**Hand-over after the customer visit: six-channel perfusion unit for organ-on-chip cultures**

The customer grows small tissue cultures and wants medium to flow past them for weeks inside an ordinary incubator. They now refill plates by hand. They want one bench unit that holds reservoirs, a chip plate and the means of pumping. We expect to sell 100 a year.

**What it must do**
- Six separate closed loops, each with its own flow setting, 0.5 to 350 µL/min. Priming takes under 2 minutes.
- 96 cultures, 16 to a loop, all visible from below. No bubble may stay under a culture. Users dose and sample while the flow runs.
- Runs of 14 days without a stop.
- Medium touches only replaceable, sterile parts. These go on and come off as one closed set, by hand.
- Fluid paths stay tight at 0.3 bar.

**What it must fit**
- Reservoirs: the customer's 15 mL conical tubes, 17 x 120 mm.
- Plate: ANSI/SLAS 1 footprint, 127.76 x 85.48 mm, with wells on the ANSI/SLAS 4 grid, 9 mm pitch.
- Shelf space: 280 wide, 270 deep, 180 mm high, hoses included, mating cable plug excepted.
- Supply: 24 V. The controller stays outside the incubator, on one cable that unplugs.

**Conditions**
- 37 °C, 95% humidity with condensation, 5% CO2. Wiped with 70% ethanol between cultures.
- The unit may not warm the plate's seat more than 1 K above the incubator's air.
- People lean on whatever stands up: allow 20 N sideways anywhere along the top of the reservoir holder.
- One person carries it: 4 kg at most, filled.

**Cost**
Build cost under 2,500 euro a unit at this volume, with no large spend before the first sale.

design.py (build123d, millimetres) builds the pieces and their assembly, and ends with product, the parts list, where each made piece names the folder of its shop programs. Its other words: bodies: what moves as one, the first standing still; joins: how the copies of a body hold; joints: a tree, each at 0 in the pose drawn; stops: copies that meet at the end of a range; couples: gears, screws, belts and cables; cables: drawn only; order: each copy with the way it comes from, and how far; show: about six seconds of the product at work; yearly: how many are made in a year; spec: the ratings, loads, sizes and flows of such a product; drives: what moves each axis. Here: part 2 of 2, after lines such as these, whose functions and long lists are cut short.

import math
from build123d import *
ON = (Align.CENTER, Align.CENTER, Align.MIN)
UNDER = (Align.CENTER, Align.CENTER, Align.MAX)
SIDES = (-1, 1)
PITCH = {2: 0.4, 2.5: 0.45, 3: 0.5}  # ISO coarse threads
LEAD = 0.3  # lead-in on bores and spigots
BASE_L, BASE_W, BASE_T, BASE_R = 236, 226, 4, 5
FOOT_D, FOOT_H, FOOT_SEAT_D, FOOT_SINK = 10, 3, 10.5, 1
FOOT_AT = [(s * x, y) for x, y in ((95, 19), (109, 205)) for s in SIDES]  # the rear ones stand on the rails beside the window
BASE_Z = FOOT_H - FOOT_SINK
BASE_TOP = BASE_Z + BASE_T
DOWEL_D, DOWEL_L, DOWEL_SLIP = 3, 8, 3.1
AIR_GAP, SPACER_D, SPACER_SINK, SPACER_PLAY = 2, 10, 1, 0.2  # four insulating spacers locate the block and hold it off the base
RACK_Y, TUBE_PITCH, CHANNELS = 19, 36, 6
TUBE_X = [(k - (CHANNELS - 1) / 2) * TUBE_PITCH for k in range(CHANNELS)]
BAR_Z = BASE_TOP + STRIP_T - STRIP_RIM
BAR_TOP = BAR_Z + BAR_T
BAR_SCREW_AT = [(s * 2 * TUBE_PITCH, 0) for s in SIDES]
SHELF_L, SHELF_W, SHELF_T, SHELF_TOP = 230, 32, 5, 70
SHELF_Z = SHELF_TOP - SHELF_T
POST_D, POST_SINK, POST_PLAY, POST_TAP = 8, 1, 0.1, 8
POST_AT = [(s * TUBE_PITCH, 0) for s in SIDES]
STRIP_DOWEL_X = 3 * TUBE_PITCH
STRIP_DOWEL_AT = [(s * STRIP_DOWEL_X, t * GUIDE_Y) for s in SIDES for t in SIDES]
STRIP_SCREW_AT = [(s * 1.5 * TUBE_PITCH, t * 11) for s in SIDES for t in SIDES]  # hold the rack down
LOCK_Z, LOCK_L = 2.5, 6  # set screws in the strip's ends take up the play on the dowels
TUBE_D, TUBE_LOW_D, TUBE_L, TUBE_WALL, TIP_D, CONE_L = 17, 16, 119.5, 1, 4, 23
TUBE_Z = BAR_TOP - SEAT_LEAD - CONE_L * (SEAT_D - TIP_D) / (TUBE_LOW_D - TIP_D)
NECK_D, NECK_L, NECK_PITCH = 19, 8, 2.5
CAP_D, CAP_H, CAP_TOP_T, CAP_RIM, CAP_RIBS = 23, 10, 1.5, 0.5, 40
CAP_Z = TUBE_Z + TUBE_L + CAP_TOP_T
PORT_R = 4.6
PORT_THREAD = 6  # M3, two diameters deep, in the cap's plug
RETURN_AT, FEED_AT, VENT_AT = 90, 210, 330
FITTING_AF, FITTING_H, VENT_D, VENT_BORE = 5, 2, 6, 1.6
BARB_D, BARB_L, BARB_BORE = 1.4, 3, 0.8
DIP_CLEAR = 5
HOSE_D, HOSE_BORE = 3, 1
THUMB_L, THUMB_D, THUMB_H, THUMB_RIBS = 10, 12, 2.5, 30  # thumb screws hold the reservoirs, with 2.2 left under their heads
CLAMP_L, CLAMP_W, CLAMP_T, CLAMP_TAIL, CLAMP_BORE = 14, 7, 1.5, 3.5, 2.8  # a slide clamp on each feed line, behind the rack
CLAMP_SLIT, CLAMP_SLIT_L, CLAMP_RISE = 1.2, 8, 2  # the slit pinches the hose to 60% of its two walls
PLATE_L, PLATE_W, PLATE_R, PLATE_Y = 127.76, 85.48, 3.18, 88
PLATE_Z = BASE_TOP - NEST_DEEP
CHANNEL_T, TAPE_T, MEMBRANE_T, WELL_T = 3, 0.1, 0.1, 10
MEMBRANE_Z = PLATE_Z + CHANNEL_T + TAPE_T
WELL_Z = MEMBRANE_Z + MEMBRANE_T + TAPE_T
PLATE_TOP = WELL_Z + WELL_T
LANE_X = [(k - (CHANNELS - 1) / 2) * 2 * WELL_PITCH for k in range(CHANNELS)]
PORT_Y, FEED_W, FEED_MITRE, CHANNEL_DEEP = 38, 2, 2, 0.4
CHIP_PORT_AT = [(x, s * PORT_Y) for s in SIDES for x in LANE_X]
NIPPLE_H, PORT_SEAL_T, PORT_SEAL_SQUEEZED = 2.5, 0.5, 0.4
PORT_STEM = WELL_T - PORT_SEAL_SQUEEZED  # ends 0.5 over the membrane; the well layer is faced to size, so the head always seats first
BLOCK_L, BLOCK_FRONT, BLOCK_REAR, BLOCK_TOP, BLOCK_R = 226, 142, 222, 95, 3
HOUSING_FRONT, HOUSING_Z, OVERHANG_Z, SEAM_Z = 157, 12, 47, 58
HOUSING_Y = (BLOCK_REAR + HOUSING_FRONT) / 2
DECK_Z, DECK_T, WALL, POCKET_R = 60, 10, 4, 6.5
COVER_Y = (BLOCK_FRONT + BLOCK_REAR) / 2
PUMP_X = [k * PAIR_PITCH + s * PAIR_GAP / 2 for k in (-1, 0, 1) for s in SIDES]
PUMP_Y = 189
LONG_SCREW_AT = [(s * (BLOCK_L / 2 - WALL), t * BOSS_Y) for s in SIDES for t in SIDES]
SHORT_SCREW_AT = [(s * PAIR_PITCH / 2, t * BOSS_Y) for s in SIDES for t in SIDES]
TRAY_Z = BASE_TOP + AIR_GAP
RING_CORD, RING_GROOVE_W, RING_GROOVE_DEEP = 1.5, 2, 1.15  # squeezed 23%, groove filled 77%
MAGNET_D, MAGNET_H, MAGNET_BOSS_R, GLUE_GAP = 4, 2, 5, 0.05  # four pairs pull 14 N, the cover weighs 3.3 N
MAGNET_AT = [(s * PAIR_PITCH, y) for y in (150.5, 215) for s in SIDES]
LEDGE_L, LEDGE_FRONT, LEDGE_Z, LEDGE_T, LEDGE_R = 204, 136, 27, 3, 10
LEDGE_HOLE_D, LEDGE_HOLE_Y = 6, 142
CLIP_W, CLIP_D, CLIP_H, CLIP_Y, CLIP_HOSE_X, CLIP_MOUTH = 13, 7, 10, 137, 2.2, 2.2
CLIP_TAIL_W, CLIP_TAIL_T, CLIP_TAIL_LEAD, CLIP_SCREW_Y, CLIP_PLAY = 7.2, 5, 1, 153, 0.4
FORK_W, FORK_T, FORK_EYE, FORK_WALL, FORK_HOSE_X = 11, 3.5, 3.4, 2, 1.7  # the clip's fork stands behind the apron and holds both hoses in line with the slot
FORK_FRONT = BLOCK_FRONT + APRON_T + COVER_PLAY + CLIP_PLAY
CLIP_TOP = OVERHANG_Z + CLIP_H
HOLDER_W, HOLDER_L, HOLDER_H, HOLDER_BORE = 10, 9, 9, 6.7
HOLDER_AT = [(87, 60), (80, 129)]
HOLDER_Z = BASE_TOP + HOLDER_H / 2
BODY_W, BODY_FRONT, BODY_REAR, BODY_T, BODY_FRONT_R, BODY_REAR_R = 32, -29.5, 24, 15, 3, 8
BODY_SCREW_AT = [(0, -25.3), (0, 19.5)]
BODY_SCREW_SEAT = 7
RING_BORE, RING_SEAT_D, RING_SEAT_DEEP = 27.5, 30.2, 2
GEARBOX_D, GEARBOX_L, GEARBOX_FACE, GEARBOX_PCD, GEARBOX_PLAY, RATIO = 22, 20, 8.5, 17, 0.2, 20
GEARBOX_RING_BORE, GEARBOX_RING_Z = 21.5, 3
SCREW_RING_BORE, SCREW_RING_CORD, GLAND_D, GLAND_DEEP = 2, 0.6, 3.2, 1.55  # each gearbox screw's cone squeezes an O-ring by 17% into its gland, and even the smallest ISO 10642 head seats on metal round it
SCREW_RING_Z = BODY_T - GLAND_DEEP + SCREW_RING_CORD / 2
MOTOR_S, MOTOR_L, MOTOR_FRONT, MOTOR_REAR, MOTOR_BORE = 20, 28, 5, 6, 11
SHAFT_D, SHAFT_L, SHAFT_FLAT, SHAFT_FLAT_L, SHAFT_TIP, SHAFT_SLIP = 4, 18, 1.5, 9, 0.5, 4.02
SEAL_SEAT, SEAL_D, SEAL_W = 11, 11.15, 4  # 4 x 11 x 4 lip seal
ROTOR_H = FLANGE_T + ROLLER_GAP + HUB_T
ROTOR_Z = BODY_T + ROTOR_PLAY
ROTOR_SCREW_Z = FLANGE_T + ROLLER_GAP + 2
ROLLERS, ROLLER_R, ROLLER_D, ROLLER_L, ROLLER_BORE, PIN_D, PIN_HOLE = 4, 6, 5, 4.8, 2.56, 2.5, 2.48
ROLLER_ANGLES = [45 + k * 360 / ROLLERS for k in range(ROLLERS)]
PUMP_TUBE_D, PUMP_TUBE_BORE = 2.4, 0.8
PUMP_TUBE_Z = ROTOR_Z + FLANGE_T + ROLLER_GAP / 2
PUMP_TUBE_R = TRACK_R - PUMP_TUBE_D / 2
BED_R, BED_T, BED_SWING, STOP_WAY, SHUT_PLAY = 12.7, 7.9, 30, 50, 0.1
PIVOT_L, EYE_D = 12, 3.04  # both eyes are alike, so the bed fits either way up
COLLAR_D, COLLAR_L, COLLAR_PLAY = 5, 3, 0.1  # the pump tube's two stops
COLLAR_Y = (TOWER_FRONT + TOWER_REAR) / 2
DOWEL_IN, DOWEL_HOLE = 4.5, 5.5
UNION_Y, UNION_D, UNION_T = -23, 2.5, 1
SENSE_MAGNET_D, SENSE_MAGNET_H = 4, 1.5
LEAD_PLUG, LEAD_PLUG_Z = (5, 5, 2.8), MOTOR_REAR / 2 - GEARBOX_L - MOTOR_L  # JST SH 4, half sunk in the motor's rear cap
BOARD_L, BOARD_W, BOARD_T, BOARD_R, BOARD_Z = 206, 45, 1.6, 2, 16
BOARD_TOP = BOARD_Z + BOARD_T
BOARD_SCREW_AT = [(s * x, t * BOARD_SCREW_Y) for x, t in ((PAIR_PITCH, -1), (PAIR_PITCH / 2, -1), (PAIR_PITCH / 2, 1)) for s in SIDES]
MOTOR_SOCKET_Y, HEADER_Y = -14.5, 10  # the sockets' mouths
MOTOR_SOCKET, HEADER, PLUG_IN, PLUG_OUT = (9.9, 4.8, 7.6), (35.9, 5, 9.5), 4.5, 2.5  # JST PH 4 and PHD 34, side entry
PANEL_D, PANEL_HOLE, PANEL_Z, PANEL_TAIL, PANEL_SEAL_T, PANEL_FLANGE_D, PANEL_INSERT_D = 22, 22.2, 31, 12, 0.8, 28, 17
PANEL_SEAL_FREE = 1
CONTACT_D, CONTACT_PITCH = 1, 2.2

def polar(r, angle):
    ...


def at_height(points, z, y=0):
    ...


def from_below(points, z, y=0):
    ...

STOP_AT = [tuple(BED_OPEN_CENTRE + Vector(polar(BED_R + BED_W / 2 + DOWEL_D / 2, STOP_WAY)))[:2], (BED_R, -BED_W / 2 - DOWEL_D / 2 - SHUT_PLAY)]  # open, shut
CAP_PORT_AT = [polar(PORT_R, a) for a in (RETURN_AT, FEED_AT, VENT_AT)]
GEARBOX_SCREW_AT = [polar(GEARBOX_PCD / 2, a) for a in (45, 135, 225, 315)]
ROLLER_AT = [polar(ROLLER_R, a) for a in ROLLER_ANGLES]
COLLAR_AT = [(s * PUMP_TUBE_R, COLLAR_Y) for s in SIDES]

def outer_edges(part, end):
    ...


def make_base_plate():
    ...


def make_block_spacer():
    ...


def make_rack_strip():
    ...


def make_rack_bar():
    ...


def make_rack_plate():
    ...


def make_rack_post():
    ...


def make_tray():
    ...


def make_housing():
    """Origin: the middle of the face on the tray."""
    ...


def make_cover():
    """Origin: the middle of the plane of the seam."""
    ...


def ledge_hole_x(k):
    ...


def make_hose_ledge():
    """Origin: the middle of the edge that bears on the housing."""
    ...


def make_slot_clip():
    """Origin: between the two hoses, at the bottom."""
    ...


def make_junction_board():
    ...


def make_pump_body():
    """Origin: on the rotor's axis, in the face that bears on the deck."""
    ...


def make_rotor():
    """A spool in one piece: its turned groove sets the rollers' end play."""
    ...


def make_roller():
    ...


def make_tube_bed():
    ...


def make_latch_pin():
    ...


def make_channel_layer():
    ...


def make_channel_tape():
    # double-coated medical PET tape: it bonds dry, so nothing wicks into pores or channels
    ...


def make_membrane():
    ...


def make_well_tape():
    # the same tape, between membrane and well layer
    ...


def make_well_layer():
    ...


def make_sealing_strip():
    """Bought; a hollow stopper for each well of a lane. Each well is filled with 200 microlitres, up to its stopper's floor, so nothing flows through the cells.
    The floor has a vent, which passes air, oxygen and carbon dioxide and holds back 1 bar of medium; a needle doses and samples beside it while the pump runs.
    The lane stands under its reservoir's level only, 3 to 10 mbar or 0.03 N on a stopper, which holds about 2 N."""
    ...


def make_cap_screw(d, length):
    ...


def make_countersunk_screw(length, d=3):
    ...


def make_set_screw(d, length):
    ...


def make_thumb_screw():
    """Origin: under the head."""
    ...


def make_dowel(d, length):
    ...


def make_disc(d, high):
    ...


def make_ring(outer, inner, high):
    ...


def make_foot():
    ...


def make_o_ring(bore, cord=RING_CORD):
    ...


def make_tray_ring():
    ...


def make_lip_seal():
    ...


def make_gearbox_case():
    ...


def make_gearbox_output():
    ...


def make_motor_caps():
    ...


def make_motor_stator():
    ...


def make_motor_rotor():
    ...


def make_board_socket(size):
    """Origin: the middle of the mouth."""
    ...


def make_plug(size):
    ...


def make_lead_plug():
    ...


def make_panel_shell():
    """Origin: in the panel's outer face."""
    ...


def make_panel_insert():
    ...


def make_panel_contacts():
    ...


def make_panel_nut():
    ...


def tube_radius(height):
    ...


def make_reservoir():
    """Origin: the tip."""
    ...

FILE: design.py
def make_reservoir_cap():
    """Origin: the middle of the face that carries the fittings."""
    with BuildPart() as cap:
        with Locations((0, 0, CAP_RIM)):
            Cylinder(CAP_D / 2, CAP_H + CAP_RIM, align=UNDER)
        fillet(outer_edges(cap, -1), 0.8)
        Cylinder(CAP_D / 2 - 2, CAP_RIM, align=ON, mode=Mode.SUBTRACT)
        with Locations((0, 0, -CAP_TOP_T)):
            Cylinder(NECK_D / 2, CAP_H, align=UNDER, mode=Mode.SUBTRACT)
        with BuildSketch(Plane.XY.offset(-0.7)):  # grip ribs
            with PolarLocations(CAP_D / 2, CAP_RIBS):
                Rectangle(0.6, 0.8)
        extrude(amount=1.7 - CAP_H, mode=Mode.SUBTRACT)
        Cylinder(TUBE_D / 2 - TUBE_WALL, PORT_THREAD, align=UNDER)  # plug
        with Locations(*CAP_PORT_AT):
            Hole(3 / 2)
    return cap.part


def barb(root):
    """The outline of a hose barb that rises from the height root, down to its bore."""
    return [(HOSE_BORE / 2 + 0.1, root), (HOSE_BORE / 2 + 0.1, root + BARB_L / 2), (BARB_D / 2, root + BARB_L / 2),
            (HOSE_BORE / 2 + 0.05, root + BARB_L), (BARB_BORE / 2, root + BARB_L)]


def fitting_head(low, high):
    with BuildSketch(Plane.XY.offset(low)) as head:
        RegularPolygon(FITTING_AF / 2, 6, major_radius=False)
        Circle(1, mode=Mode.SUBTRACT)
    extrude(head.sketch, amount=high - low)


def make_cap_fitting():
    with BuildPart() as fitting:
        with BuildSketch(Plane.XZ):
            Polygon(*[(r, -z) for r, z in barb(PORT_THREAD)[::-1]], (3 / 2, -PORT_THREAD), (3 / 2, FITTING_H), *barb(FITTING_H), align=None)
        revolve(axis=Axis.Z)
        fitting_head(0, FITTING_H)
    return fitting.part


def make_vent_filter():
    with BuildPart() as vent:
        Cylinder(VENT_D / 2, FITTING_H, align=ON)
        fillet(outer_edges(vent, -1), 0.8)
        with Locations((0, 0, -PORT_THREAD)):
            Cylinder(3 / 2, PORT_THREAD + FITTING_H + 1.5, align=ON)
        chamfer(outer_edges(vent, 0), LEAD)
        Hole(VENT_BORE / 2)
    return vent.part


def make_port_barb():
    with BuildPart() as nipple:
        with BuildSketch(Plane.XZ):
            Polygon((BARB_BORE / 2, -PORT_STEM), (3 / 2 - LEAD, -PORT_STEM), (3 / 2, LEAD - PORT_STEM), (3 / 2, NIPPLE_H), *barb(NIPPLE_H), align=None)
        revolve(axis=Axis.Z)
        fitting_head(PORT_SEAL_SQUEEZED, NIPPLE_H)
    return nipple.part


def make_tube_union():
    """Joins the line to the pump tube's tail, and hangs free between them. Origin: in the face that meets the pump tube."""
    with BuildPart() as union:
        with BuildSketch(Plane.XZ):
            Polygon(*[(r, -z) for r, z in barb(0)[::-1]], (UNION_D / 2, 0), (UNION_D / 2, UNION_T), *barb(UNION_T), align=None)
        revolve(axis=Axis.Z)
    return union.part


def make_base_clip():
    with BuildPart() as clip:
        with BuildSketch(Plane.XZ):
            RectangleRounded(HOLDER_W, HOLDER_H, 1)
            Circle(HOLDER_BORE / 2, mode=Mode.SUBTRACT)
            Rectangle(CLIP_MOUTH, HOLDER_H, align=(Align.CENTER, Align.MIN), mode=Mode.SUBTRACT)
        extrude(amount=HOLDER_L / 2, both=True)
    return clip.part


def make_line_clamp():
    """Pushed home, it keeps the reservoir from siphoning while a strip or the plate is off. Origin: in the eye."""
    with BuildPart() as clamp:
        with BuildSketch():
            with Locations((-CLAMP_TAIL, 0)):
                RectangleRounded(CLAMP_L, CLAMP_W, CLAMP_T, align=(Align.MIN, Align.CENTER))
            Circle(CLAMP_BORE / 2, mode=Mode.SUBTRACT)
            Rectangle(CLIP_MOUTH, CLAMP_TAIL, rotation=90, align=(Align.CENTER, Align.MIN), mode=Mode.SUBTRACT)
            Polygon((0, -CLAMP_BORE / 2), (CLAMP_TAIL, -CLAMP_SLIT / 2), (CLAMP_SLIT_L, -CLAMP_SLIT / 2),
                    (CLAMP_SLIT_L, CLAMP_SLIT / 2), (CLAMP_TAIL, CLAMP_SLIT / 2), (0, CLAMP_BORE / 2), align=None, mode=Mode.SUBTRACT)
        extrude(amount=CLAMP_T)
    return clamp.part


def make_dip_tube():
    """Origin: the top end. It leans in, toward -Y, to the middle of the reservoir's cone."""
    low = TUBE_Z + DIP_CLEAR - (CAP_Z - PORT_THREAD)
    with BuildPart() as tube:
        with BuildLine(Plane.YZ) as path:
            FilletPolyline((0, 0), (0, -20), (-PORT_R, low), radius=200)
        with BuildSketch():
            Circle(HOSE_D / 2)
            Circle(HOSE_BORE / 2, mode=Mode.SUBTRACT)
        sweep(path=path.line)
    return tube.part


def make_pump_tube():
    """Two-stop tubing: the stops are moulded on, and take the rollers' drag and the tube's stretch of 5%."""
    with BuildPart() as tube:
        with BuildLine() as path:
            Line((PUMP_TUBE_R, UNION_Y), (PUMP_TUBE_R, 0))
            CenterArc((0, 0), PUMP_TUBE_R, 0, 180)
            Line((-PUMP_TUBE_R, 0), (-PUMP_TUBE_R, UNION_Y))
        with BuildSketch(Plane((PUMP_TUBE_R, UNION_Y, 0), z_dir=(0, 1, 0))):
            Circle(PUMP_TUBE_D / 2)
            Circle(PUMP_TUBE_BORE / 2, mode=Mode.SUBTRACT)
        sweep(path=path.line)
        with BuildSketch(Plane.XZ.offset(-COLLAR_Y)):
            with Locations(*[(x, 0) for x, _ in COLLAR_AT]):
                Circle(COLLAR_D / 2)
                Circle(PUMP_TUBE_D / 4, mode=Mode.SUBTRACT)
        extrude(amount=COLLAR_L / 2, both=True)
    return tube.part


# ---------------------------------------------------------------- bought: silicone lines
# Each loop runs reservoir, feed line, chip, suction line, pump, return line, reservoir: neither the pump's pressure nor its warmth reaches the chip.
# A route lists straight runs (start, end) on barbs and in clips, and the corners between them, which the hose rounds as widely as it can.

# for each channel: how far the hose rises from its barb, and the corners that follow
# Behind the rack each line hangs slack, so a capped reservoir lifts 63 out of it with 27 of hose to spare
# No line passes a closed hole, so the set goes on and comes off as one, sterile and primed.
RETURN_ARCH = [(10, [(-95, 42, 143), (-85, 48, 104), (-21, 43, 53), (-116, 34, 34)]),
               (11, [(-65, 34, 140), (-71, 39, 110), (30, 41, 84), (-80, 36, 23)]),
               (10, [(0, 22, 139), (10, 44, 112), (10, 39, 33), (-71, 39, 10)]),
               (7, [(37, 27, 140), (44, 45, 112), (-5, 42, 29), (45, 40, 8)]),
               (8, [(67, 33, 139), (80, 53, 106), (-16, 34, 73), (77, 37, 17)]),
               (7, [(81, 33, 139), (78, 44, 109), (14, 44, 55), (129, 38, 33)])]
FEED_ARCH = [(13, [(-82, -1, 144), (-92, 4, 89), (-60, 2, 79), (-76, 63, 91)]),
             (14, [(-81, 29, 149), (-82, 52, 108), (-112, 50, 57), (-31, 50, 52)]),
             (10, [(-7, 6, 140), (10, 7, 107), (1, 55, 99), (-62, 57, 86)]),
             (9, [(38, 22, 140), (39, 44, 108), (-49, 52, 73), (-14, 56, 45)]),
             (7, [(72, 26, 143), (71, 42, 108), (-20, 37, 76), (9, 57, 48)]),
             (8, [(77, 30, 138), (73, 52, 101), (-25, 62, 64), (58, 29, 47)])]
BUNDLE_R = 1.85
BARB_TOP = PLATE_TOP + NIPPLE_H + BARB_L
CLAMP_Z = BARB_TOP + CLAMP_RISE


def straight(start, end, before=0, after=0):
    """A straight run, with the corners that lie in line before and after it."""
    a, b = Vector(start), Vector(end)
    way = (b - a).normalized()
    return [tuple(a - way * before)] * bool(before) + [(start, end)] + [tuple(b + way * after)] * bool(after)


def upright(x, y, z0, z1, before=0, after=0):
    return straight((x, y, z0), (x, y, z1), before, after)


def from_cap(k, angle, arch):
    (x, y), (rise, corners) = polar(PORT_R, angle), arch[k]
    return upright(TUBE_X[k] + x, RACK_Y + y, CAP_Z + FITTING_H, CAP_Z + FITTING_H + BARB_L, after=rise) + corners


def to_chip(k, end, drop, top=BARB_TOP):
    return upright(LANE_X[k], PLATE_Y + end * PORT_Y, top, PLATE_TOP + NIPPLE_H, before=drop)


def from_pump(k, side, drop):
    """From the union on that side of pump k, through the fork, out through the slot and down through the clip."""
    x, y, z = PUMP_X[k], PUMP_Y + UNION_Y - UNION_T, DECK_Z + PUMP_TUBE_Z
    return [*straight((x + side * PUMP_TUBE_R, y, z), (x + side * PUMP_TUBE_R, y - BARB_L, z), after=3.8),
            *straight((x + side * FORK_HOSE_X, FORK_FRONT + FORK_T / 2, z), (x + side * FORK_HOSE_X, FORK_FRONT + 1, z), 3.8, 7),
            *upright(x + side * CLIP_HOSE_X, CLIP_Y, CLIP_TOP, OVERHANG_Z, 12, drop)]


def backwards(route):
    return [step[::-1] if len(step) == 2 else step for step in route[::-1]]


def return_route(k):
    """Between the cap, where it ends in air, and the pump's outlet."""
    side, rank = math.copysign(1, PUMP_X[k]), min(k, CHANNELS - 1 - k)  # rank 0 is the outermost channel
    dx, dz = polar(BUNDLE_R, (-30, 90, 210)[rank])
    front, rear = ([(side * (x + dx), y + s * HOLDER_L / 2, HOLDER_Z + dz) for s in SIDES] for x, y in HOLDER_AT)
    clips = straight(*front, (13, 9, 12)[rank], 20) + straight(*rear, 20, (11, 10, 6)[rank])
    if rank:
        rise = upright(ledge_hole_x(k), LEDGE_HOLE_Y - 1, LEDGE_Z, LEDGE_Z + LEDGE_T, (14, 17)[rank - 1], 4)
    else:
        rise = [(side * 103, 149, 13), (side * 110, 143, 35)]
    return [*from_cap(k, RETURN_AT, RETURN_ARCH), *clips, *rise, *backwards(from_pump(k, side, 4 if rank else 8))]


def suction_route(k):
    """Between the pump's inlet and the chip's rear port."""
    side, rank = math.copysign(1, PUMP_X[k]), min(k, CHANNELS - 1 - k)
    sag = [] if rank else [(side * 70, 127, 33)]
    return [*from_pump(k, -side, (11, 11, 8)[rank]), *sag, *to_chip(k, 1, (13, 11, 8)[rank])]


def feed_route(k):
    """Between the cap's dip tube and the chip's front port."""
    return [*from_cap(k, FEED_AT, FEED_ARCH), *to_chip(k, -1, 9, CLAMP_Z + CLAMP_T)]


def rounded_corners(points):
    """Lines and arcs from the first point to the last. Two bends share the leg between them so that their radii are equal."""
    ways = [(b - a).normalized() for a, b in zip(points, points[1:])]
    legs = [(b - a).length - 0.2 for a, b in zip(points, points[1:])]
    halves = [0] + [math.tan(math.radians(u.get_angle(v)) / 2) for u, v in zip(ways, ways[1:])] + [0]
    radii = [leg / (a + b) for leg, a, b in zip(legs, halves, halves[1:])]
    edges, here = [], points[0]
    for k in range(1, len(points) - 1):
        reach = halves[k] * min(radii[k - 1], radii[k])
        start, end = points[k] - ways[k - 1] * reach, points[k] + ways[k] * reach
        edges += [Edge.make_line(here, start), Edge.make_tangent_arc(start, ways[k - 1], end)]
        here = end
    return edges + [Edge.make_line(here, points[-1])]


def hose_path(route):
    edges, points = [], []
    for step in route:
        if len(step) == 3:
            points.append(Vector(step))
            continue
        if points:
            edges += rounded_corners(points + [Vector(step[0])])
        edges.append(Edge.make_line(*step))
        points = [Vector(step[1])]
    return Wire(edges)


def make_line(route):
    path, (start, ahead) = hose_path(route), route[0]
    with BuildPart() as line:
        with BuildSketch(Plane(start, z_dir=Vector(ahead) - Vector(start))):
            Circle(HOSE_D / 2)
            Circle(HOSE_BORE / 2, mode=Mode.SUBTRACT)
        sweep(path=path)
    return line.part


# ---------------------------------------------------------------- places


def on_pumps(z, *points, turn=(0, 0, 0)):
    return [Location((x + px, PUMP_Y + py, DECK_Z + z), turn) for x in PUMP_X for px, py in points or [(0, 0)]]


def on_caps(z, *angles):
    return [Location((x + polar(PORT_R, a)[0], RACK_Y + polar(PORT_R, a)[1], CAP_Z + z)) for a in angles for x in TUBE_X]


def placed(points, z, y=0):
    return [Location(p) for p in at_height(points, z, y)]


if __name__ == "__main__":
    foot, post = make_foot(), make_rack_post()
    dowel, spacer, sealing_strip = make_dowel(DOWEL_D, DOWEL_L), make_block_spacer(), make_sealing_strip()
    sunk_8, sunk_10, sunk_12, sunk_16 = (make_countersunk_screw(length) for length in (8, 10, 12, 16))
    m2_screw, m3_screw, clip_screw, board_screw = make_countersunk_screw(10, 2), make_cap_screw(3, 12), make_cap_screw(2.5, 8), make_cap_screw(2, 6)
    bar_screw, m2_grub, thumb_screw = make_cap_screw(3, 14), make_set_screw(2, LOCK_L), make_thumb_screw()
    reservoir, cap, fitting, vent = make_reservoir(), make_reservoir_cap(), make_cap_fitting(), make_vent_filter()
    dip_tube, port_barb, base_clip, slot_clip = make_dip_tube(), make_port_barb(), make_base_clip(), make_slot_clip()
    magnet, sense_magnet = make_disc(MAGNET_D, MAGNET_H), make_disc(SENSE_MAGNET_D, SENSE_MAGNET_H)
    body, rotor, roller, roller_pin = make_pump_body(), make_rotor(), make_roller(), make_dowel(PIN_D, ROTOR_H)
    bed, pivot, latch, pump_tube, union = make_tube_bed(), make_dowel(DOWEL_D, PIVOT_L), make_latch_pin(), make_pump_tube(), make_tube_union()
    o_ring, gearbox_ring, lip_seal, port_seal = make_o_ring(RING_BORE), make_o_ring(GEARBOX_RING_BORE), make_lip_seal(), make_ring(FITTING_AF, 3, PORT_SEAL_T)
    screw_ring, line_clamp = make_o_ring(SCREW_RING_BORE, SCREW_RING_CORD), make_line_clamp()
    gearbox, output, motor_caps, stator, motor_rotor = make_gearbox_case(), make_gearbox_output(), make_motor_caps(), make_motor_stator(), make_motor_rotor()
    motor_socket, motor_plug, lead_plug = make_board_socket(MOTOR_SOCKET), make_plug(MOTOR_SOCKET), make_lead_plug()
    panel = Location((0, BLOCK_REAR, PANEL_Z), (-90, 0, 0))
    header = Location((0, HOUSING_Y + HEADER_Y, BOARD_Z - HEADER[1] / 2), (90, 180, 0))
    mouths = [Location((x, HOUSING_Y + MOTOR_SOCKET_Y, BOARD_Z - MOTOR_SOCKET[1] / 2), (90, 0, 0)) for x in PUMP_X]
    thumb_y = RACK_Y - tube_radius(SHELF_Z + SHELF_T / 2 - TUBE_Z) - THUMB_L
    lock_x = STRIP_DOWEL_X + DOWEL_D / 2 + LOCK_L

    assembly = Compound(children=[
        Location((0, 0, BASE_Z)) * make_base_plate(),  # Base plate-1
        *[p * foot for p in placed(FOOT_AT, FOOT_H)],  # Foot
        *[p * dowel for p in placed(STRIP_DOWEL_AT, BASE_Z, RACK_Y)],  # Strip dowel
        *[p * spacer for p in placed(LONG_SCREW_AT, BASE_TOP - SPACER_SINK, HOUSING_Y)],  # Block spacer
        *[Location((s * x, y, HOLDER_Z)) * base_clip for s in SIDES for x, y in HOLDER_AT],  # Base clip
        Location((0, RACK_Y, BASE_TOP)) * make_rack_strip(),  # Rack strip-1
        *[p * sunk_8 for p in from_below(STRIP_SCREW_AT, BASE_Z, RACK_Y)],  # Strip screw
        *[Location((math.copysign(lock_x, x), RACK_Y + y, BASE_TOP + LOCK_Z), (0, math.copysign(90, x), 0)) * m2_grub for x, y in STRIP_DOWEL_AT],  # Strip set screw
        Location((0, RACK_Y, BAR_Z)) * make_rack_bar(),  # Rack bar-1
        *[p * bar_screw for p in placed(BAR_SCREW_AT, BAR_TOP, RACK_Y)],  # Bar screw
        *[p * post for p in placed(POST_AT, BAR_TOP - POST_SINK, RACK_Y)],  # Rack post
        *[p * sunk_16 for p in from_below(POST_AT, BAR_Z, RACK_Y)],  # Lower post screw
        Location((0, RACK_Y, SHELF_Z)) * make_rack_plate(),  # Rack plate-1
        *[p * sunk_10 for p in placed(POST_AT, SHELF_TOP, RACK_Y)],  # Upper post screw
        *[Location((x, thumb_y, SHELF_Z + SHELF_T / 2), (90, 0, 0)) * thumb_screw for x in TUBE_X],  # Thumb screw
        *[Location((x, RACK_Y, TUBE_Z)) * reservoir for x in TUBE_X],  # Reservoir
        *[Location((x, RACK_Y, CAP_Z)) * cap for x in TUBE_X],  # Reservoir cap
        *[p * fitting for p in on_caps(0, FEED_AT, RETURN_AT)],  # Cap fitting
        *[p * vent for p in on_caps(0, VENT_AT)],  # Vent filter
        *[p * Rot(0, 0, FEED_AT - 90) * dip_tube for p in on_caps(-PORT_THREAD, FEED_AT)],  # Dip tube
        Location((0, PLATE_Y, PLATE_Z)) * make_channel_layer(),  # Channel layer-1
        Location((0, PLATE_Y, MEMBRANE_Z - TAPE_T)) * make_channel_tape(),  # Channel tape-1
        Location((0, PLATE_Y, MEMBRANE_Z)) * make_membrane(),  # Membrane-1
        Location((0, PLATE_Y, WELL_Z - TAPE_T)) * make_well_tape(),  # Well tape-1
        Location((0, PLATE_Y, WELL_Z)) * make_well_layer(),  # Well layer-1
        *[Location((x, PLATE_Y, PLATE_TOP)) * sealing_strip for x in LANE_X],  # Sealing strip
        *[p * port_barb for p in placed(CHIP_PORT_AT, PLATE_TOP, PLATE_Y)],  # Port barb
        *[p * port_seal for p in placed(CHIP_PORT_AT, PLATE_TOP, PLATE_Y)],  # Port seal
        *[Location((x, PLATE_Y - PORT_Y, CLAMP_Z)) * line_clamp for x in LANE_X],  # Line clamp
        Location((0, HOUSING_Y, TRAY_Z)) * make_tray(),  # Tray-1
        Location((0, HOUSING_Y, HOUSING_Z - RING_GROOVE_DEEP / 2)) * make_tray_ring(),  # Tray O-ring-1
        Location((0, HOUSING_Y, HOUSING_Z)) * make_housing(),  # Housing-1
        *[p * sunk_12 for p in from_below(SHORT_SCREW_AT, TRAY_Z, HOUSING_Y)],  # Tray screw
        *[p * sunk_16 for p in from_below(LONG_SCREW_AT, BASE_Z, HOUSING_Y)],  # Block screw
        Location((0, HOUSING_FRONT, LEDGE_Z)) * make_hose_ledge(),  # Hose ledge-1
        *[Location((x, CLIP_Y, OVERHANG_Z)) * slot_clip for x in PUMP_X],  # Slot clip
        *[Location((x, CLIP_SCREW_Y, CLIP_TOP)) * clip_screw for x in PUMP_X],  # Clip screw
        Location((0, COVER_Y, SEAM_Z)) * make_cover(),  # Cover-1
        *[p * magnet for p in placed(MAGNET_AT, DECK_Z - MAGNET_H - GLUE_GAP)],  # Deck magnet
        *[p * magnet for p in placed(MAGNET_AT, DECK_Z + 2 * GLUE_GAP)],  # Cover magnet
        Location((0, HOUSING_Y, BOARD_TOP), (0, 180, 0)) * make_junction_board(),  # Junction board-1
        *[p * board_screw for p in from_below(BOARD_SCREW_AT, BOARD_Z, HOUSING_Y)],  # Board screw
        *[p * motor_socket for p in mouths],  # Motor socket
        *[p * motor_plug for p in mouths],  # Motor plug
        header * make_board_socket(HEADER),  # Harness socket-1
        header * make_plug(HEADER),  # Harness plug-1
        panel * make_panel_shell(),  # Panel socket shell-1
        panel * make_panel_insert(),  # Panel socket insert-1
        panel * make_panel_contacts(),  # Panel socket contacts-1
        panel * make_ring(PANEL_FLANGE_D - 1, PANEL_D, PANEL_SEAL_FREE),  # Panel socket seal-1
        panel * make_panel_nut(),  # Panel nut-1
        *[p * body for p in on_pumps(0)],  # Pump body
        *[p * o_ring for p in on_pumps(-RING_SEAT_DEEP / 2)],  # Pump O-ring
        *[p * m3_screw for p in on_pumps(BODY_SCREW_SEAT, *BODY_SCREW_AT)],  # Pump screw
        *[p * gearbox_ring for p in on_pumps(GEARBOX_RING_Z)],  # Gearbox O-ring
        *[p * gearbox for p in on_pumps(GEARBOX_FACE)],  # Gearbox case
        *[p * output for p in on_pumps(GEARBOX_FACE)],  # Gearbox output
        *[p * motor_caps for p in on_pumps(GEARBOX_FACE)],  # Motor caps
        *[p * stator for p in on_pumps(GEARBOX_FACE)],  # Motor stator
        *[p * motor_rotor for p in on_pumps(GEARBOX_FACE)],  # Motor rotor
        *[p * lead_plug for p in on_pumps(GEARBOX_FACE + LEAD_PLUG_Z, (0, -MOTOR_S / 2))],  # Lead plug
        *[p * sense_magnet for p in on_pumps(GEARBOX_FACE - GEARBOX_L - MOTOR_L - 0.2 - SENSE_MAGNET_H)],  # Sensor magnet
        *[p * m2_screw for p in on_pumps(BODY_T, *GEARBOX_SCREW_AT)],  # Gearbox screw
        *[p * screw_ring for p in on_pumps(SCREW_RING_Z, *GEARBOX_SCREW_AT)],  # Screw O-ring
        *[p * lip_seal for p in on_pumps(BODY_T - SEAL_W)],  # Lip seal
        *[p * rotor for p in on_pumps(ROTOR_Z)],  # Rotor
        *[p * m2_grub for p in on_pumps(ROTOR_Z + ROTOR_SCREW_Z, (0, SHAFT_FLAT + LOCK_L), turn=(-90, 0, 0))],  # Hub set screw
        *[p * roller_pin for p in on_pumps(ROTOR_Z, *ROLLER_AT)],  # Roller pin
        *[p * roller for p in on_pumps(PUMP_TUBE_Z - ROLLER_L / 2, *ROLLER_AT)],  # Roller
        *[p * bed for p in on_pumps(BODY_T)],  # Tube bed
        *[p * pivot for p in on_pumps(BODY_T - DOWEL_IN, (-BED_R, 0))],  # Bed pivot
        *[p * latch for p in on_pumps(BODY_T + BED_T, (BED_R, 0))],  # Latch pin
        *[p * dowel for p in on_pumps(BODY_T - DOWEL_IN, *STOP_AT)],  # Bed stop
        *[p * pump_tube for p in on_pumps(PUMP_TUBE_Z)],  # Pump tube
        *[p * union for p in on_pumps(PUMP_TUBE_Z, *[(s * PUMP_TUBE_R, UNION_Y) for s in SIDES], turn=(90, 0, 0))],  # Tube union
        make_line(suction_route(0)),  # Suction line A-1
        make_line(suction_route(1)),  # Suction line B-1
        make_line(suction_route(2)),  # Suction line C-1
        make_line(suction_route(3)),  # Suction line D-1
        make_line(suction_route(4)),  # Suction line E-1
        make_line(suction_route(5)),  # Suction line F-1
        make_line(feed_route(0)),  # Feed line A-1
        make_line(feed_route(1)),  # Feed line B-1
        make_line(feed_route(2)),  # Feed line C-1
        make_line(feed_route(3)),  # Feed line D-1
        make_line(feed_route(4)),  # Feed line E-1
        make_line(feed_route(5)),  # Feed line F-1
        make_line(return_route(0)),  # Return line A-1
        make_line(return_route(1)),  # Return line B-1
        make_line(return_route(2)),  # Return line C-1
        make_line(return_route(3)),  # Return line D-1
        make_line(return_route(4)),  # Return line E-1
        make_line(return_route(5)),  # Return line F-1
    ])

# ---------------------------------------------------------------- product

PUMPS, LETTERS = range(1, CHANNELS + 1), "ABCDEF"
UP, DOWN = [0, 0, 1], [0, 0, -1]


def copies(name, count, group=1):
    """The names of count copies; with group, those of the group-th set of that many."""
    return [f"{name}-{(group - 1) * count + k + 1}" for k in range(count)]


def made(folder, material="aluminium 6061-T6", finish="aluminium", **more):
    return {"folder": folder, "material": material, "finish": finish, **more}


def unit(name, material, finish, grams, **more):
    return {"bought": name, "material": material, "finish": finish, "grams": grams, **more}


def standard(name):
    return {"bought": name, "material": "stainless steel 304", "finish": "stainless steel"}


def thread(male, d, pitch, z0, z1, at=(0, 0)):
    return {"male": male, "d": d, "pitch": pitch, "from": [*at, z0], "to": [*at, z1]}


def put(names, way=UP, travel=30):
    return {"put": [names] if isinstance(names, str) else names, "from": way, "travel": travel}


MOTOR = "NEMA 8 stepper motor 20 x 28, 1.8 deg, 0.2 A, 0.018 N m, with 20:1 planetary gearbox 22 mm, its shaft in two ball bearings for 50 N radial"
SOCKET = "sealed circular panel socket M22 x 1, 37 pins, 50 V, 1.5 A, IP67"
CAP_STEM = [thread(True, 3, PITCH[3], 0, -PORT_THREAD)]
CHIP_STACK = ["Channel layer-1", "Channel tape-1", "Membrane-1", "Well tape-1", "Well layer-1"]
LINES = [f"{kind} line {letter}" for kind in ("Suction", "Feed", "Return") for letter in LETTERS]

pieces = {
    "Base plate": made("base_plate"),
    "Rack strip": made("rack_strip"),
    "Rack bar": made("rack_bar"),
    "Rack plate": made("rack_plate"),
    "Rack post": made("rack_post", "stainless steel 316", "stainless steel"),
    "Block spacer": made("block_spacer", "phenolic laminate", "black plastic"),
    "Tray": made("tray"),
    "Housing": made("housing"),
    "Cover": made("cover"),
    "Hose ledge": made("hose_ledge", "FR4", "green plastic"),
    "Slot clip": made("slot_clip", "PA12", "white plastic"),
    "Junction board": made("junction_board", "FR4", "green plastic"),
    "Pump body": made("pump_body"),
    "Rotor": made("rotor"),
    "Roller": made("roller", "acetal (POM)", "white plastic"),
    "Tube bed": made("tube_bed", "acetal (POM)", "black plastic"),
    "Latch pin": made("latch_pin", "stainless steel 316", "stainless steel"),
    "Channel layer": made("channel_layer", "acrylic", "clear"),
    "Well layer": made("well_layer", "acrylic", "clear"),
    "Channel tape": made("channel_tape", "PET", "clear"),
    "Well tape": made("well_tape", "PET", "clear"),
    "Sealing strip": unit("sterile vented cap strip for 2 x 8 microplate wells, pierceable silicone, with 0.2 micron hydrophobic PTFE vents", "silicone", "clear", 1.8),
    "Membrane": unit("track-etched PET membrane, 0.4 micron pores, 2 million a cm2, die-cut", "PET", "white plastic", 0.2),
    "Foot": {"bought": "FOOT 10x3"},
    "Strip dowel": standard("ISO2338 3x8"),
    "Bed pivot": standard("ISO2338 3x12"),
    "Bed stop": standard("ISO2338 3x8"),
    "Roller pin": standard("ISO2338 2.5x12"),
    "Strip set screw": standard("ISO4026 M2x6"),

    "Hub set screw": standard("ISO4026 M2x6"),
    "Thumb screw": unit("knurled thumb screw M3 x 10, head 12 x 2.5", "stainless steel 304", "stainless steel", 2.6, threads=[thread(True, 3, PITCH[3], 0, -THUMB_L)]),
    "Bar screw": standard("ISO4762 M3x14"),
    "Pump screw": standard("ISO4762 M3x12"),
    "Clip screw": standard("ISO4762 M2.5x8"),
    "Board screw": standard("ISO4762 M2x6"),
    "Gearbox screw": standard("ISO10642 M2x10"),
    "Strip screw": standard("ISO10642 M3x8"),
    "Upper post screw": standard("ISO10642 M3x10"),
    "Lower post screw": standard("ISO10642 M3x16"),
    "Tray screw": standard("ISO10642 M3x12"),
    "Block screw": standard("ISO10642 M3x16"),
    "Deck magnet": {"bought": "MAGNET 4x2"},
    "Cover magnet": {"bought": "MAGNET 4x2"},
    "Sensor magnet": unit("diametric NdFeB magnet 4 x 1.5, nickel plated", "NdFeB", "nickel", 0.14),
    "Pump O-ring": {"bought": "ORING 27.5x1.5", "material": "rubber EPDM"},
    "Gearbox O-ring": {"bought": "ORING 21.5x1.5", "material": "rubber EPDM"},
    "Screw O-ring": {"bought": "ORING 2x0.6", "material": "rubber EPDM"},
    "Tray O-ring": unit("O-ring, 175 bore, 1.5 cord, EPDM", "rubber EPDM", "black rubber", 1.1),
    "Lip seal": unit("rotary shaft lip seal 4 x 11 x 4, NBR", "rubber NBR", "black rubber", 0.5),
    "Gearbox case": unit(MOTOR, "stainless steel 303", "stainless steel", 24, threads=[thread(False, 2, PITCH[2], 0, -4, p) for p in GEARBOX_SCREW_AT]),
    "Gearbox output": unit(MOTOR, "stainless steel 420", "ground steel", 11),
    "Motor caps": unit(MOTOR, "die-cast aluminium", "aluminium", 8),
    "Motor stator": unit(MOTOR, "laminated steel", "black paint", 38),
    "Motor rotor": unit(MOTOR, "steel", "ground steel", 13),
    "Motor socket": unit("JST PH side-entry board socket S4B-PH-K, 4 pins, 2 A", "PA66", "white plastic", 0.3),
    "Motor plug": unit("JST PH keyed plug PHR-4, 4 pins, 2 A", "PA66", "white plastic", 0.3),
    "Lead plug": unit("JST SH keyed plug SHR-04V, 4 pins, 1 A", "PBT", "white plastic", 0.05),
    "Harness socket": unit("JST PHD side-entry board socket S34B-PHDSS, 34 pins, 3 A", "PA66", "white plastic", 1.8),
    "Harness plug": unit("JST PHD keyed plug PHDR-34VS, 34 pins, 3 A", "PA66", "white plastic", 2),
    "Panel socket shell": unit(SOCKET, "brass, nickel plated", "nickel", 32, threads=[thread(True, PANEL_D, 1, -PANEL_TAIL, 0)]),
    "Panel socket insert": unit(SOCKET, "PA66", "black plastic", 4),
    "Panel socket contacts": unit(SOCKET, "brass, gold plated", "gold", 5),
    "Panel socket seal": unit(SOCKET, "silicone", "black rubber", 0.2),
    "Panel nut": unit("panel nut M22 x 1", "brass, nickel plated", "nickel", 5, threads=[thread(False, PANEL_D, 1, -WALL - 3, -WALL)]),
    "Reservoir": unit("15 mL conical centrifuge tube 17 x 120", "PP", "clear", 5, threads=[thread(True, NECK_D, NECK_PITCH, TUBE_L - NECK_L, TUBE_L)]),
    "Reservoir cap": unit("screw cap for 15 mL tubes, with three M3 ports", "HDPE", "#ff5a0a plastic", 2.2,
                          threads=[thread(False, NECK_D, NECK_PITCH, -CAP_H, -CAP_TOP_T), *[thread(False, 3, PITCH[3], 0, -PORT_THREAD, p) for p in CAP_PORT_AT]]),
    "Cap fitting": unit("through fitting M3, with two barbs for 1 mm hose", "PP", "white plastic", 0.1, threads=CAP_STEM),
    "Vent filter": unit("vent filter M3, 0.2 micron PTFE membrane", "PP", "white plastic", 0.1, threads=CAP_STEM),
    "Dip tube": unit("silicone tubing 1 x 3", "silicone", "clear", 0.8, tube=HOSE_D),
    "Port barb": unit("barb fitting M3 x 10 for 1 mm hose", "PP", "white plastic", 0.1, threads=[thread(True, 3, PITCH[3], 0, -PORT_STEM)]),
    "Port seal": unit("flat sealing washer 3 x 5 x 0.5, silicone", "silicone", "#eeeeea plastic", 0.01),
    "Tube union": unit("stainless straight tube connector, with two barbs for 0.8 to 1 mm hose", "stainless steel 316", "stainless steel", 0.06),
    "Pump tube": unit("two-stop silicone pump tubing 0.8 x 2.4, stops 50 apart", "silicone", "#e6d9b0 plastic", 0.5, tube=PUMP_TUBE_D),
    "Line clamp": unit("open-jaw slide clamp for 3 mm hose", "acetal (POM)", "white plastic", 0.15),
    "Base clip": unit("self-adhesive hose clip 10 x 9", "PA66", "white plastic", 0.5),
    **{name: unit("silicone tubing 1 x 3", "silicone", "clear", {"S": 0.7, "F": 1.5, "R": 3}[name[0]], tube=HOSE_D) for name in LINES},
}

bodies = {"frame": [], "cover": ["Cover-1", *copies("Cover magnet", 4)]}
# the cover is lifted off by hand against its magnets
joints = [{"name": "cover", "type": "slide", "on": "frame", "moves": "cover", "at": [0, COVER_Y, SEAM_Z], "axis": UP, "range": [0, 70], "loose": True}]
couples, drives, stops, cables, flows, pump_steps = [], [], [], [], [], []
pumping = {f"pump {n}": math.copysign(720, -x) for n, x in zip(PUMPS, PUMP_X)}  # each pump draws on its inner side
joins = [
    *[[name, "Base plate-1", "glue"] for name in copies("Foot", 4) + copies("Base clip", 4) + copies("Strip dowel", 4)],
    *[[name, "Housing-1", "glue"] for name in copies("Deck magnet", 4) + ["Hose ledge-1"]],
    *[[name, "Cover-1", "glue"] for name in copies("Cover magnet", 4)],
    *[[name, "Junction board-1", "solder"] for name in copies("Motor socket", CHANNELS) + ["Harness socket-1"]],
    ["Harness plug-1", "Harness socket-1", "press"],  # every plug holds by its sprung contacts and lock ribs, and comes out by hand
    ["Panel socket insert-1", "Panel socket shell-1", "press"], ["Panel socket contacts-1", "Panel socket insert-1", "press"],  # sold potted as one
    *[[upper, lower, "glue"] for lower, upper in zip(CHIP_STACK, CHIP_STACK[1:])],
    *[[name, "Well layer-1", "press"] for name in copies("Sealing strip", CHANNELS)],
    ["Channel layer-1", "Base plate-1", "rests"],
]

for n, x, letter in zip(PUMPS, PUMP_X, LETTERS):
    low, high, axis = n, n + CHANNELS, [x, PUMP_Y, DECK_Z + PUMP_TUBE_Z]
    inlet, outlet = copies("Tube union", 2, n)[::-1 if x < 0 else 1]
    bodies[f"pump rotor {n}"] = [f"Gearbox output-{n}", f"Rotor-{n}", f"Hub set screw-{n}", *copies("Roller pin", ROLLERS, n)]
    bodies[f"motor rotor {n}"] = [f"Motor rotor-{n}", f"Sensor magnet-{n}"]
    bodies[f"bed {n}"] = [f"Tube bed-{n}"]
    bodies[f"latch {n}"] = [f"Latch pin-{n}"]
    joints += [
        {"name": f"pump {n}", "type": "hinge", "on": "frame", "moves": f"pump rotor {n}", "at": axis, "axis": UP},
        {"name": f"motor {n}", "type": "hinge", "on": "frame", "moves": f"motor rotor {n}", "at": [x, PUMP_Y, DECK_Z - GEARBOX_L], "axis": UP},
        {"name": f"latch {n}", "type": "slide", "on": "frame", "moves": f"latch {n}", "at": [x + BED_R, PUMP_Y, DECK_Z + BODY_T], "axis": UP,
         "range": [0, 16], "loose": True, "after": {"cover": 70}},
        # the latch pin's knob keeps the bed down; with the pin out it also slides off its pivot, and the pump tube is changed without a tool
        {"name": f"bed {n}", "type": "hinge", "on": "frame", "moves": f"bed {n}", "at": [x - BED_R, PUMP_Y, DECK_Z + BODY_T], "axis": UP,
         "range": [0, BED_SWING], "after": {"cover": 70, f"latch {n}": 16}, "holds_by": [f"Latch pin-{n}", f"Tube bed-{n}"]},
    ]
    for name, (px, py) in zip(copies("Roller", ROLLERS, n), ROLLER_AT):
        link = name.lower().replace("-", " ")
        bodies[link] = [name]
        joints.append({"name": link, "type": "hinge", "on": f"pump rotor {n}", "moves": link, "at": [x + px, PUMP_Y + py, axis[2]], "axis": UP})
        pumping[link] = -pumping[f"pump {n}"] * (2 * ROLLER_R / ROLLER_D + 1)
    stops += [{"joint": f"bed {n}", "at": angle, "between": [f"Tube bed-{n}", name]} for angle, name in zip((BED_SWING, 0), copies("Bed stop", 2, n))]
    couples.append({"follows": f"motor {n}", "drive": f"pump {n}", "ratio": RATIO, "between": [f"Motor rotor-{n}", f"Gearbox output-{n}"], "unit": True})
    # Microstepping, 0.018 N m x 0.71 x 20 x 80% gives 0.2 N m at full current and 0.08 at the running current; the tube asks about 0.037.
    # Each roller presses with 4 to 7 N, and they load the shaft with 12 N at most, 11.5 from the gearbox's face.
    # At 21 microlitres a turn, 0.005 to 20 rpm gives 0.1 to 420 microlitres a minute; 50 rpm primes a loop in a minute.
    drives.append({"joint": f"pump {n}", "by": [f"Motor stator-{n}", f"Motor rotor-{n}"], "rated": 0.08, "peak": 0.2, "speed": 300, "brake": False})
    joins += [
        [f"Lip seal-{n}", f"Pump body-{n}", "press"],
        *[[name, f"Pump body-{n}", "glue"] for name in (f"Bed pivot-{n}", *copies("Bed stop", 2, n))],
        *[[pin, f"Rotor-{n}", "press"] for pin in copies("Roller pin", ROLLERS, n)],
        [f"Hub set screw-{n}", f"Rotor-{n}", "glue"],  # threadlocker
        [f"Pump tube-{n}", f"Pump body-{n}", "snap"],
        [f"Sensor magnet-{n}", f"Motor rotor-{n}", "glue"],
        [f"Motor plug-{n}", f"Motor socket-{n}", "press"], [f"Lead plug-{n}", f"Motor caps-{n}", "press"],
        [f"Dip tube-{n}", f"Cap fitting-{low}", "press"],
        *[[f"Feed line {letter}-1", end, "press"] for end in (f"Cap fitting-{low}", f"Port barb-{low}")],
        [f"Line clamp-{n}", f"Feed line {letter}-1", "clamp"],
        *[[f"Suction line {letter}-1", end, "press"] for end in (f"Port barb-{high}", inlet)],
        *[[f"Pump tube-{n}", end, "press"] for end in (inlet, outlet)],
        *[[f"Return line {letter}-1", end, "press"] for end in (outlet, f"Cap fitting-{high}")],
    ]
    tube_x, outer, union_y = TUBE_X[n - 1], math.copysign(PUMP_TUBE_R, x), PUMP_Y + UNION_Y
    (feed_x, feed_y), (return_x, return_y) = polar(PORT_R, FEED_AT), polar(PORT_R, RETURN_AT)
    flows += [{"of": "water", "bar": 0.3, "bore": CHANNEL_DEEP + TAPE_T, "in": start, "out": end} for start, end in (
        ([tube_x + feed_x, RACK_Y + feed_y, CAP_Z - CAP_H], [x - outer, union_y, axis[2]]),
        ([x + outer, union_y, axis[2]], [tube_x + return_x, RACK_Y + return_y, CAP_Z]))]
    # a flat four-core lead, in one short loop round the board's front edge
    lead_z, plug_z, loop_y = DECK_Z + GEARBOX_FACE + LEAD_PLUG_Z, BOARD_Z - MOTOR_SOCKET[1] / 2, HOUSING_Y - BOARD_W / 2
    cables.append({"d": 1, "finish": "grey rubber", "through": [
        ["frame", [x, PUMP_Y - (MOTOR_S + LEAD_PLUG[1]) / 2, lead_z], [0, -1, 0]], ["frame", [x, loop_y + 1, lead_z], [0, -1, 0]],
        ["frame", [x, loop_y - 4, (lead_z + plug_z) / 2], DOWN], ["frame", [x, loop_y + 1, plug_z], [0, 1, 0]],
        ["frame", [x, HOUSING_Y + MOTOR_SOCKET_Y - PLUG_OUT, plug_z], [0, 1, 0]]]})
    pump_steps += [
        {"group": f"rotor {n}", "steps": [
            put(f"Rotor-{n}"), *[put(name, [*polar(1, a), 0], 10) for name, a in zip(copies("Roller", ROLLERS, n), ROLLER_ANGLES)],
            put(copies("Roller pin", ROLLERS, n), DOWN)]},
        {"group": f"pump {n}", "steps": [
            put(f"Pump body-{n}"), put(f"Lip seal-{n}"), put([*copies("Bed stop", 2, n), f"Bed pivot-{n}"]), put(f"Gearbox O-ring-{n}", DOWN),
            put([f"{part}-{n}" for part in ("Gearbox case", "Gearbox output", "Motor caps", "Motor stator", "Motor rotor")], DOWN, 40),
            put(copies("Screw O-ring", 4, n)), put(copies("Gearbox screw", 4, n)), put(f"Sensor magnet-{n}", DOWN), put(f"Pump O-ring-{n}", DOWN, 60),
            put(f"@rotor {n}"), put(f"Hub set screw-{n}", [0, 1, 0]),
            {"put": [f"Pump tube-{n}"], "in_place": "wound"}, put([inlet, outlet], [0, -1, 0], 10),  # stretched round the rotor
            put(f"Tube bed-{n}"), put(f"Latch pin-{n}")]},
        {"group": f"cap {n}", "steps": [put(f"Reservoir cap-{n}"), put([f"Cap fitting-{low}", f"Cap fitting-{high}", f"Vent filter-{n}"]), put(f"Dip tube-{n}", DOWN)]},
    ]

# The controller stands outside the incubator, with a fused 24 V 60 W adapter, six microstepping drivers and the stop switch that cuts them.
# 24 V motor rail: each driver gives 0.08 A a phase running and 0.2 A at most, by the panel socket (1.5 A a pin), the harness (AWG 28) and the board
#   to one of six JST PH sockets (2 A), and by a four-core lead to its motor (JST SH, 1 A). At rest the motors are switched off.
# 5 V sensor rail, 100 mA: by the same harness and a resettable fuse to six Hall switches, one under each motor's magnet, and a thermistor;
#   their seven signals return by the harness to the controller's inputs. There is no brake, encoder or fan.
# Heat, with all six pumps at 420 microlitres a minute: windings 1.33 W, shaft work and gears 0.58, iron 0.13, sensors 0.17. These 2.2 W warm the
#   block by 2.9 K. Air gap, spacers, screws and radiation pass 0.16 W/K to the base, so the chip's seat is 0.2 to 0.5 K over the incubator's air.
#   The medium leaves a pump up to 2 K warm, sheds that in return line, reservoir and feed line, and reaches the chip under 0.1 K warm.
#   At culture flows it is 1.5 W and 0.35 K at most. A minute's priming at 50 rpm adds 0.04 K to the block.
# The harness is two flat cables of 17 cores, side by side, in an S through the board's notch and behind the two middle motors.
HARNESS_Y, HARNESS_Z = HOUSING_Y + HEADER_Y + PLUG_OUT, BOARD_Z - HEADER[1] / 2
BEND_Y = HARNESS_Y + 3.5  # the middle of the S
HARNESS_WAY = [(HARNESS_Y, HARNESS_Z, [0, 1, 0]), (BEND_Y, HARNESS_Z, [0, 1, 0]), (BEND_Y + 4, HARNESS_Z + 4, UP), (BEND_Y, HARNESS_Z + 8, [0, -1, 0]),
               (BEND_Y - 4.5, HARNESS_Z + 12.5, UP), (BEND_Y, PANEL_Z, [0, 1, 0]), (BLOCK_REAR - PANEL_TAIL - 3, PANEL_Z, [0, 1, 0])]
cables += [{"d": 1, "finish": "grey rubber", "through": [["frame", [s * 2 * CONTACT_PITCH, y, z], way] for y, z, way in HARNESS_WAY]} for s in SIDES]

order = [
    *pump_steps,
    {"group": "board", "steps": [put("Junction board-1"), put([*copies("Motor socket", CHANNELS), "Harness socket-1"], DOWN)]},
    {"group": "tray", "steps": [put("Tray-1"), put("Tray O-ring-1")]},
    {"group": "block", "steps": [
        put("Housing-1"), put(copies("Deck magnet", 4)), put("Hose ledge-1", [0, -1, 0]),
        put([f"Panel socket {part}-1" for part in ("shell", "insert", "contacts", "seal")], [0, 1, 0]),
        {"put": ["Panel nut-1"], "path": [[0, -14, 0], [0, 0, -45]]},
        *[put(f"@pump {n}", UP, 60) for n in PUMPS], put(copies("Pump screw", 2 * CHANNELS)),
        put(copies("Slot clip", CHANNELS)), put(copies("Clip screw", CHANNELS)),
        # the housing now lies on its side, and all is wired in view; the tray is a plain lid, with no lead on it
        {"put": copies("Lead plug", CHANNELS), "path": [[0, -6, 0], [0, 0, -30]]},
        put("@board", DOWN), put(copies("Board screw", len(BOARD_SCREW_AT)), DOWN),
        {"put": copies("Motor plug", CHANNELS), "path": [[0, -5, 0], [0, 0, -30]]}, {"put": ["Harness plug-1"], "path": [[0, 5, 0], [0, 0, -30]]},
        put("@tray", DOWN), put(copies("Tray screw", 4), DOWN)]},
    {"group": "rack", "steps": [
        put("Rack bar-1"), put(copies("Rack post", 2)), put(copies("Lower post screw", 2), DOWN),
        put("Rack strip-1", DOWN), put(copies("Bar screw", 2)), put("Rack plate-1"), put(copies("Upper post screw", 2))]},
    {"group": "chip", "steps": [*map(put, CHIP_STACK), put(copies("Port seal", 2 * CHANNELS)), put(copies("Port barb", 2 * CHANNELS)), *map(put, copies("Sealing strip", CHANNELS))]},
    {"group": "cover", "steps": [put("Cover-1"), put(copies("Cover magnet", 4), DOWN)]},
    put("Base plate-1"), put(copies("Strip dowel", 4)), put(copies("Foot", 4), DOWN), put(copies("Base clip", 4)),
    put(copies("Block spacer", 4)), put("@block"), put(copies("Block screw", 4), DOWN),
    put("@rack"), put(copies("Strip set screw", 2), [-1, 0, 0]), put(copies("Strip set screw", 2, 2), [1, 0, 0]), put(copies("Strip screw", 4), DOWN),
    put("@chip", UP, 100), put(copies("Reservoir", CHANNELS), UP, 80), put(copies("Thumb screw", CHANNELS), [0, -1, 0]),
    *[put(f"@cap {n}", UP, 120) for n in PUMPS],
    *[{"put": [f"{name}-1"], "in_place": "threaded"} for name in LINES],
    *[{"put": [name], "path": [[CLAMP_TAIL + HOSE_D / 2, 0, 0], [0, 0, CLAMP_T]]} for name in copies("Line clamp", CHANNELS)],
    put("@cover", UP, 70),
]

product = {
    "name": "Six-channel organ-on-chip perfusion unit",
    "yearly": 100,
    "pieces": pieces,
    "bodies": bodies,
    "joins": joins,
    "joints": joints,
    "stops": stops,
    "couples": couples,
    "drives": drives,
    "cables": cables,
    "order": order,
    "show": [
        {"move": {"cover": 70}, "seconds": 1},
        {"move": pumping, "seconds": 4, "steady": True},
        {"move": {"cover": 0}, "seconds": 1},
    ],
    "spec": {
        "size": [BASE_L, None, None],
        "grams": 2900,
        "volts": 24,
        "flows": flows,
    },
}
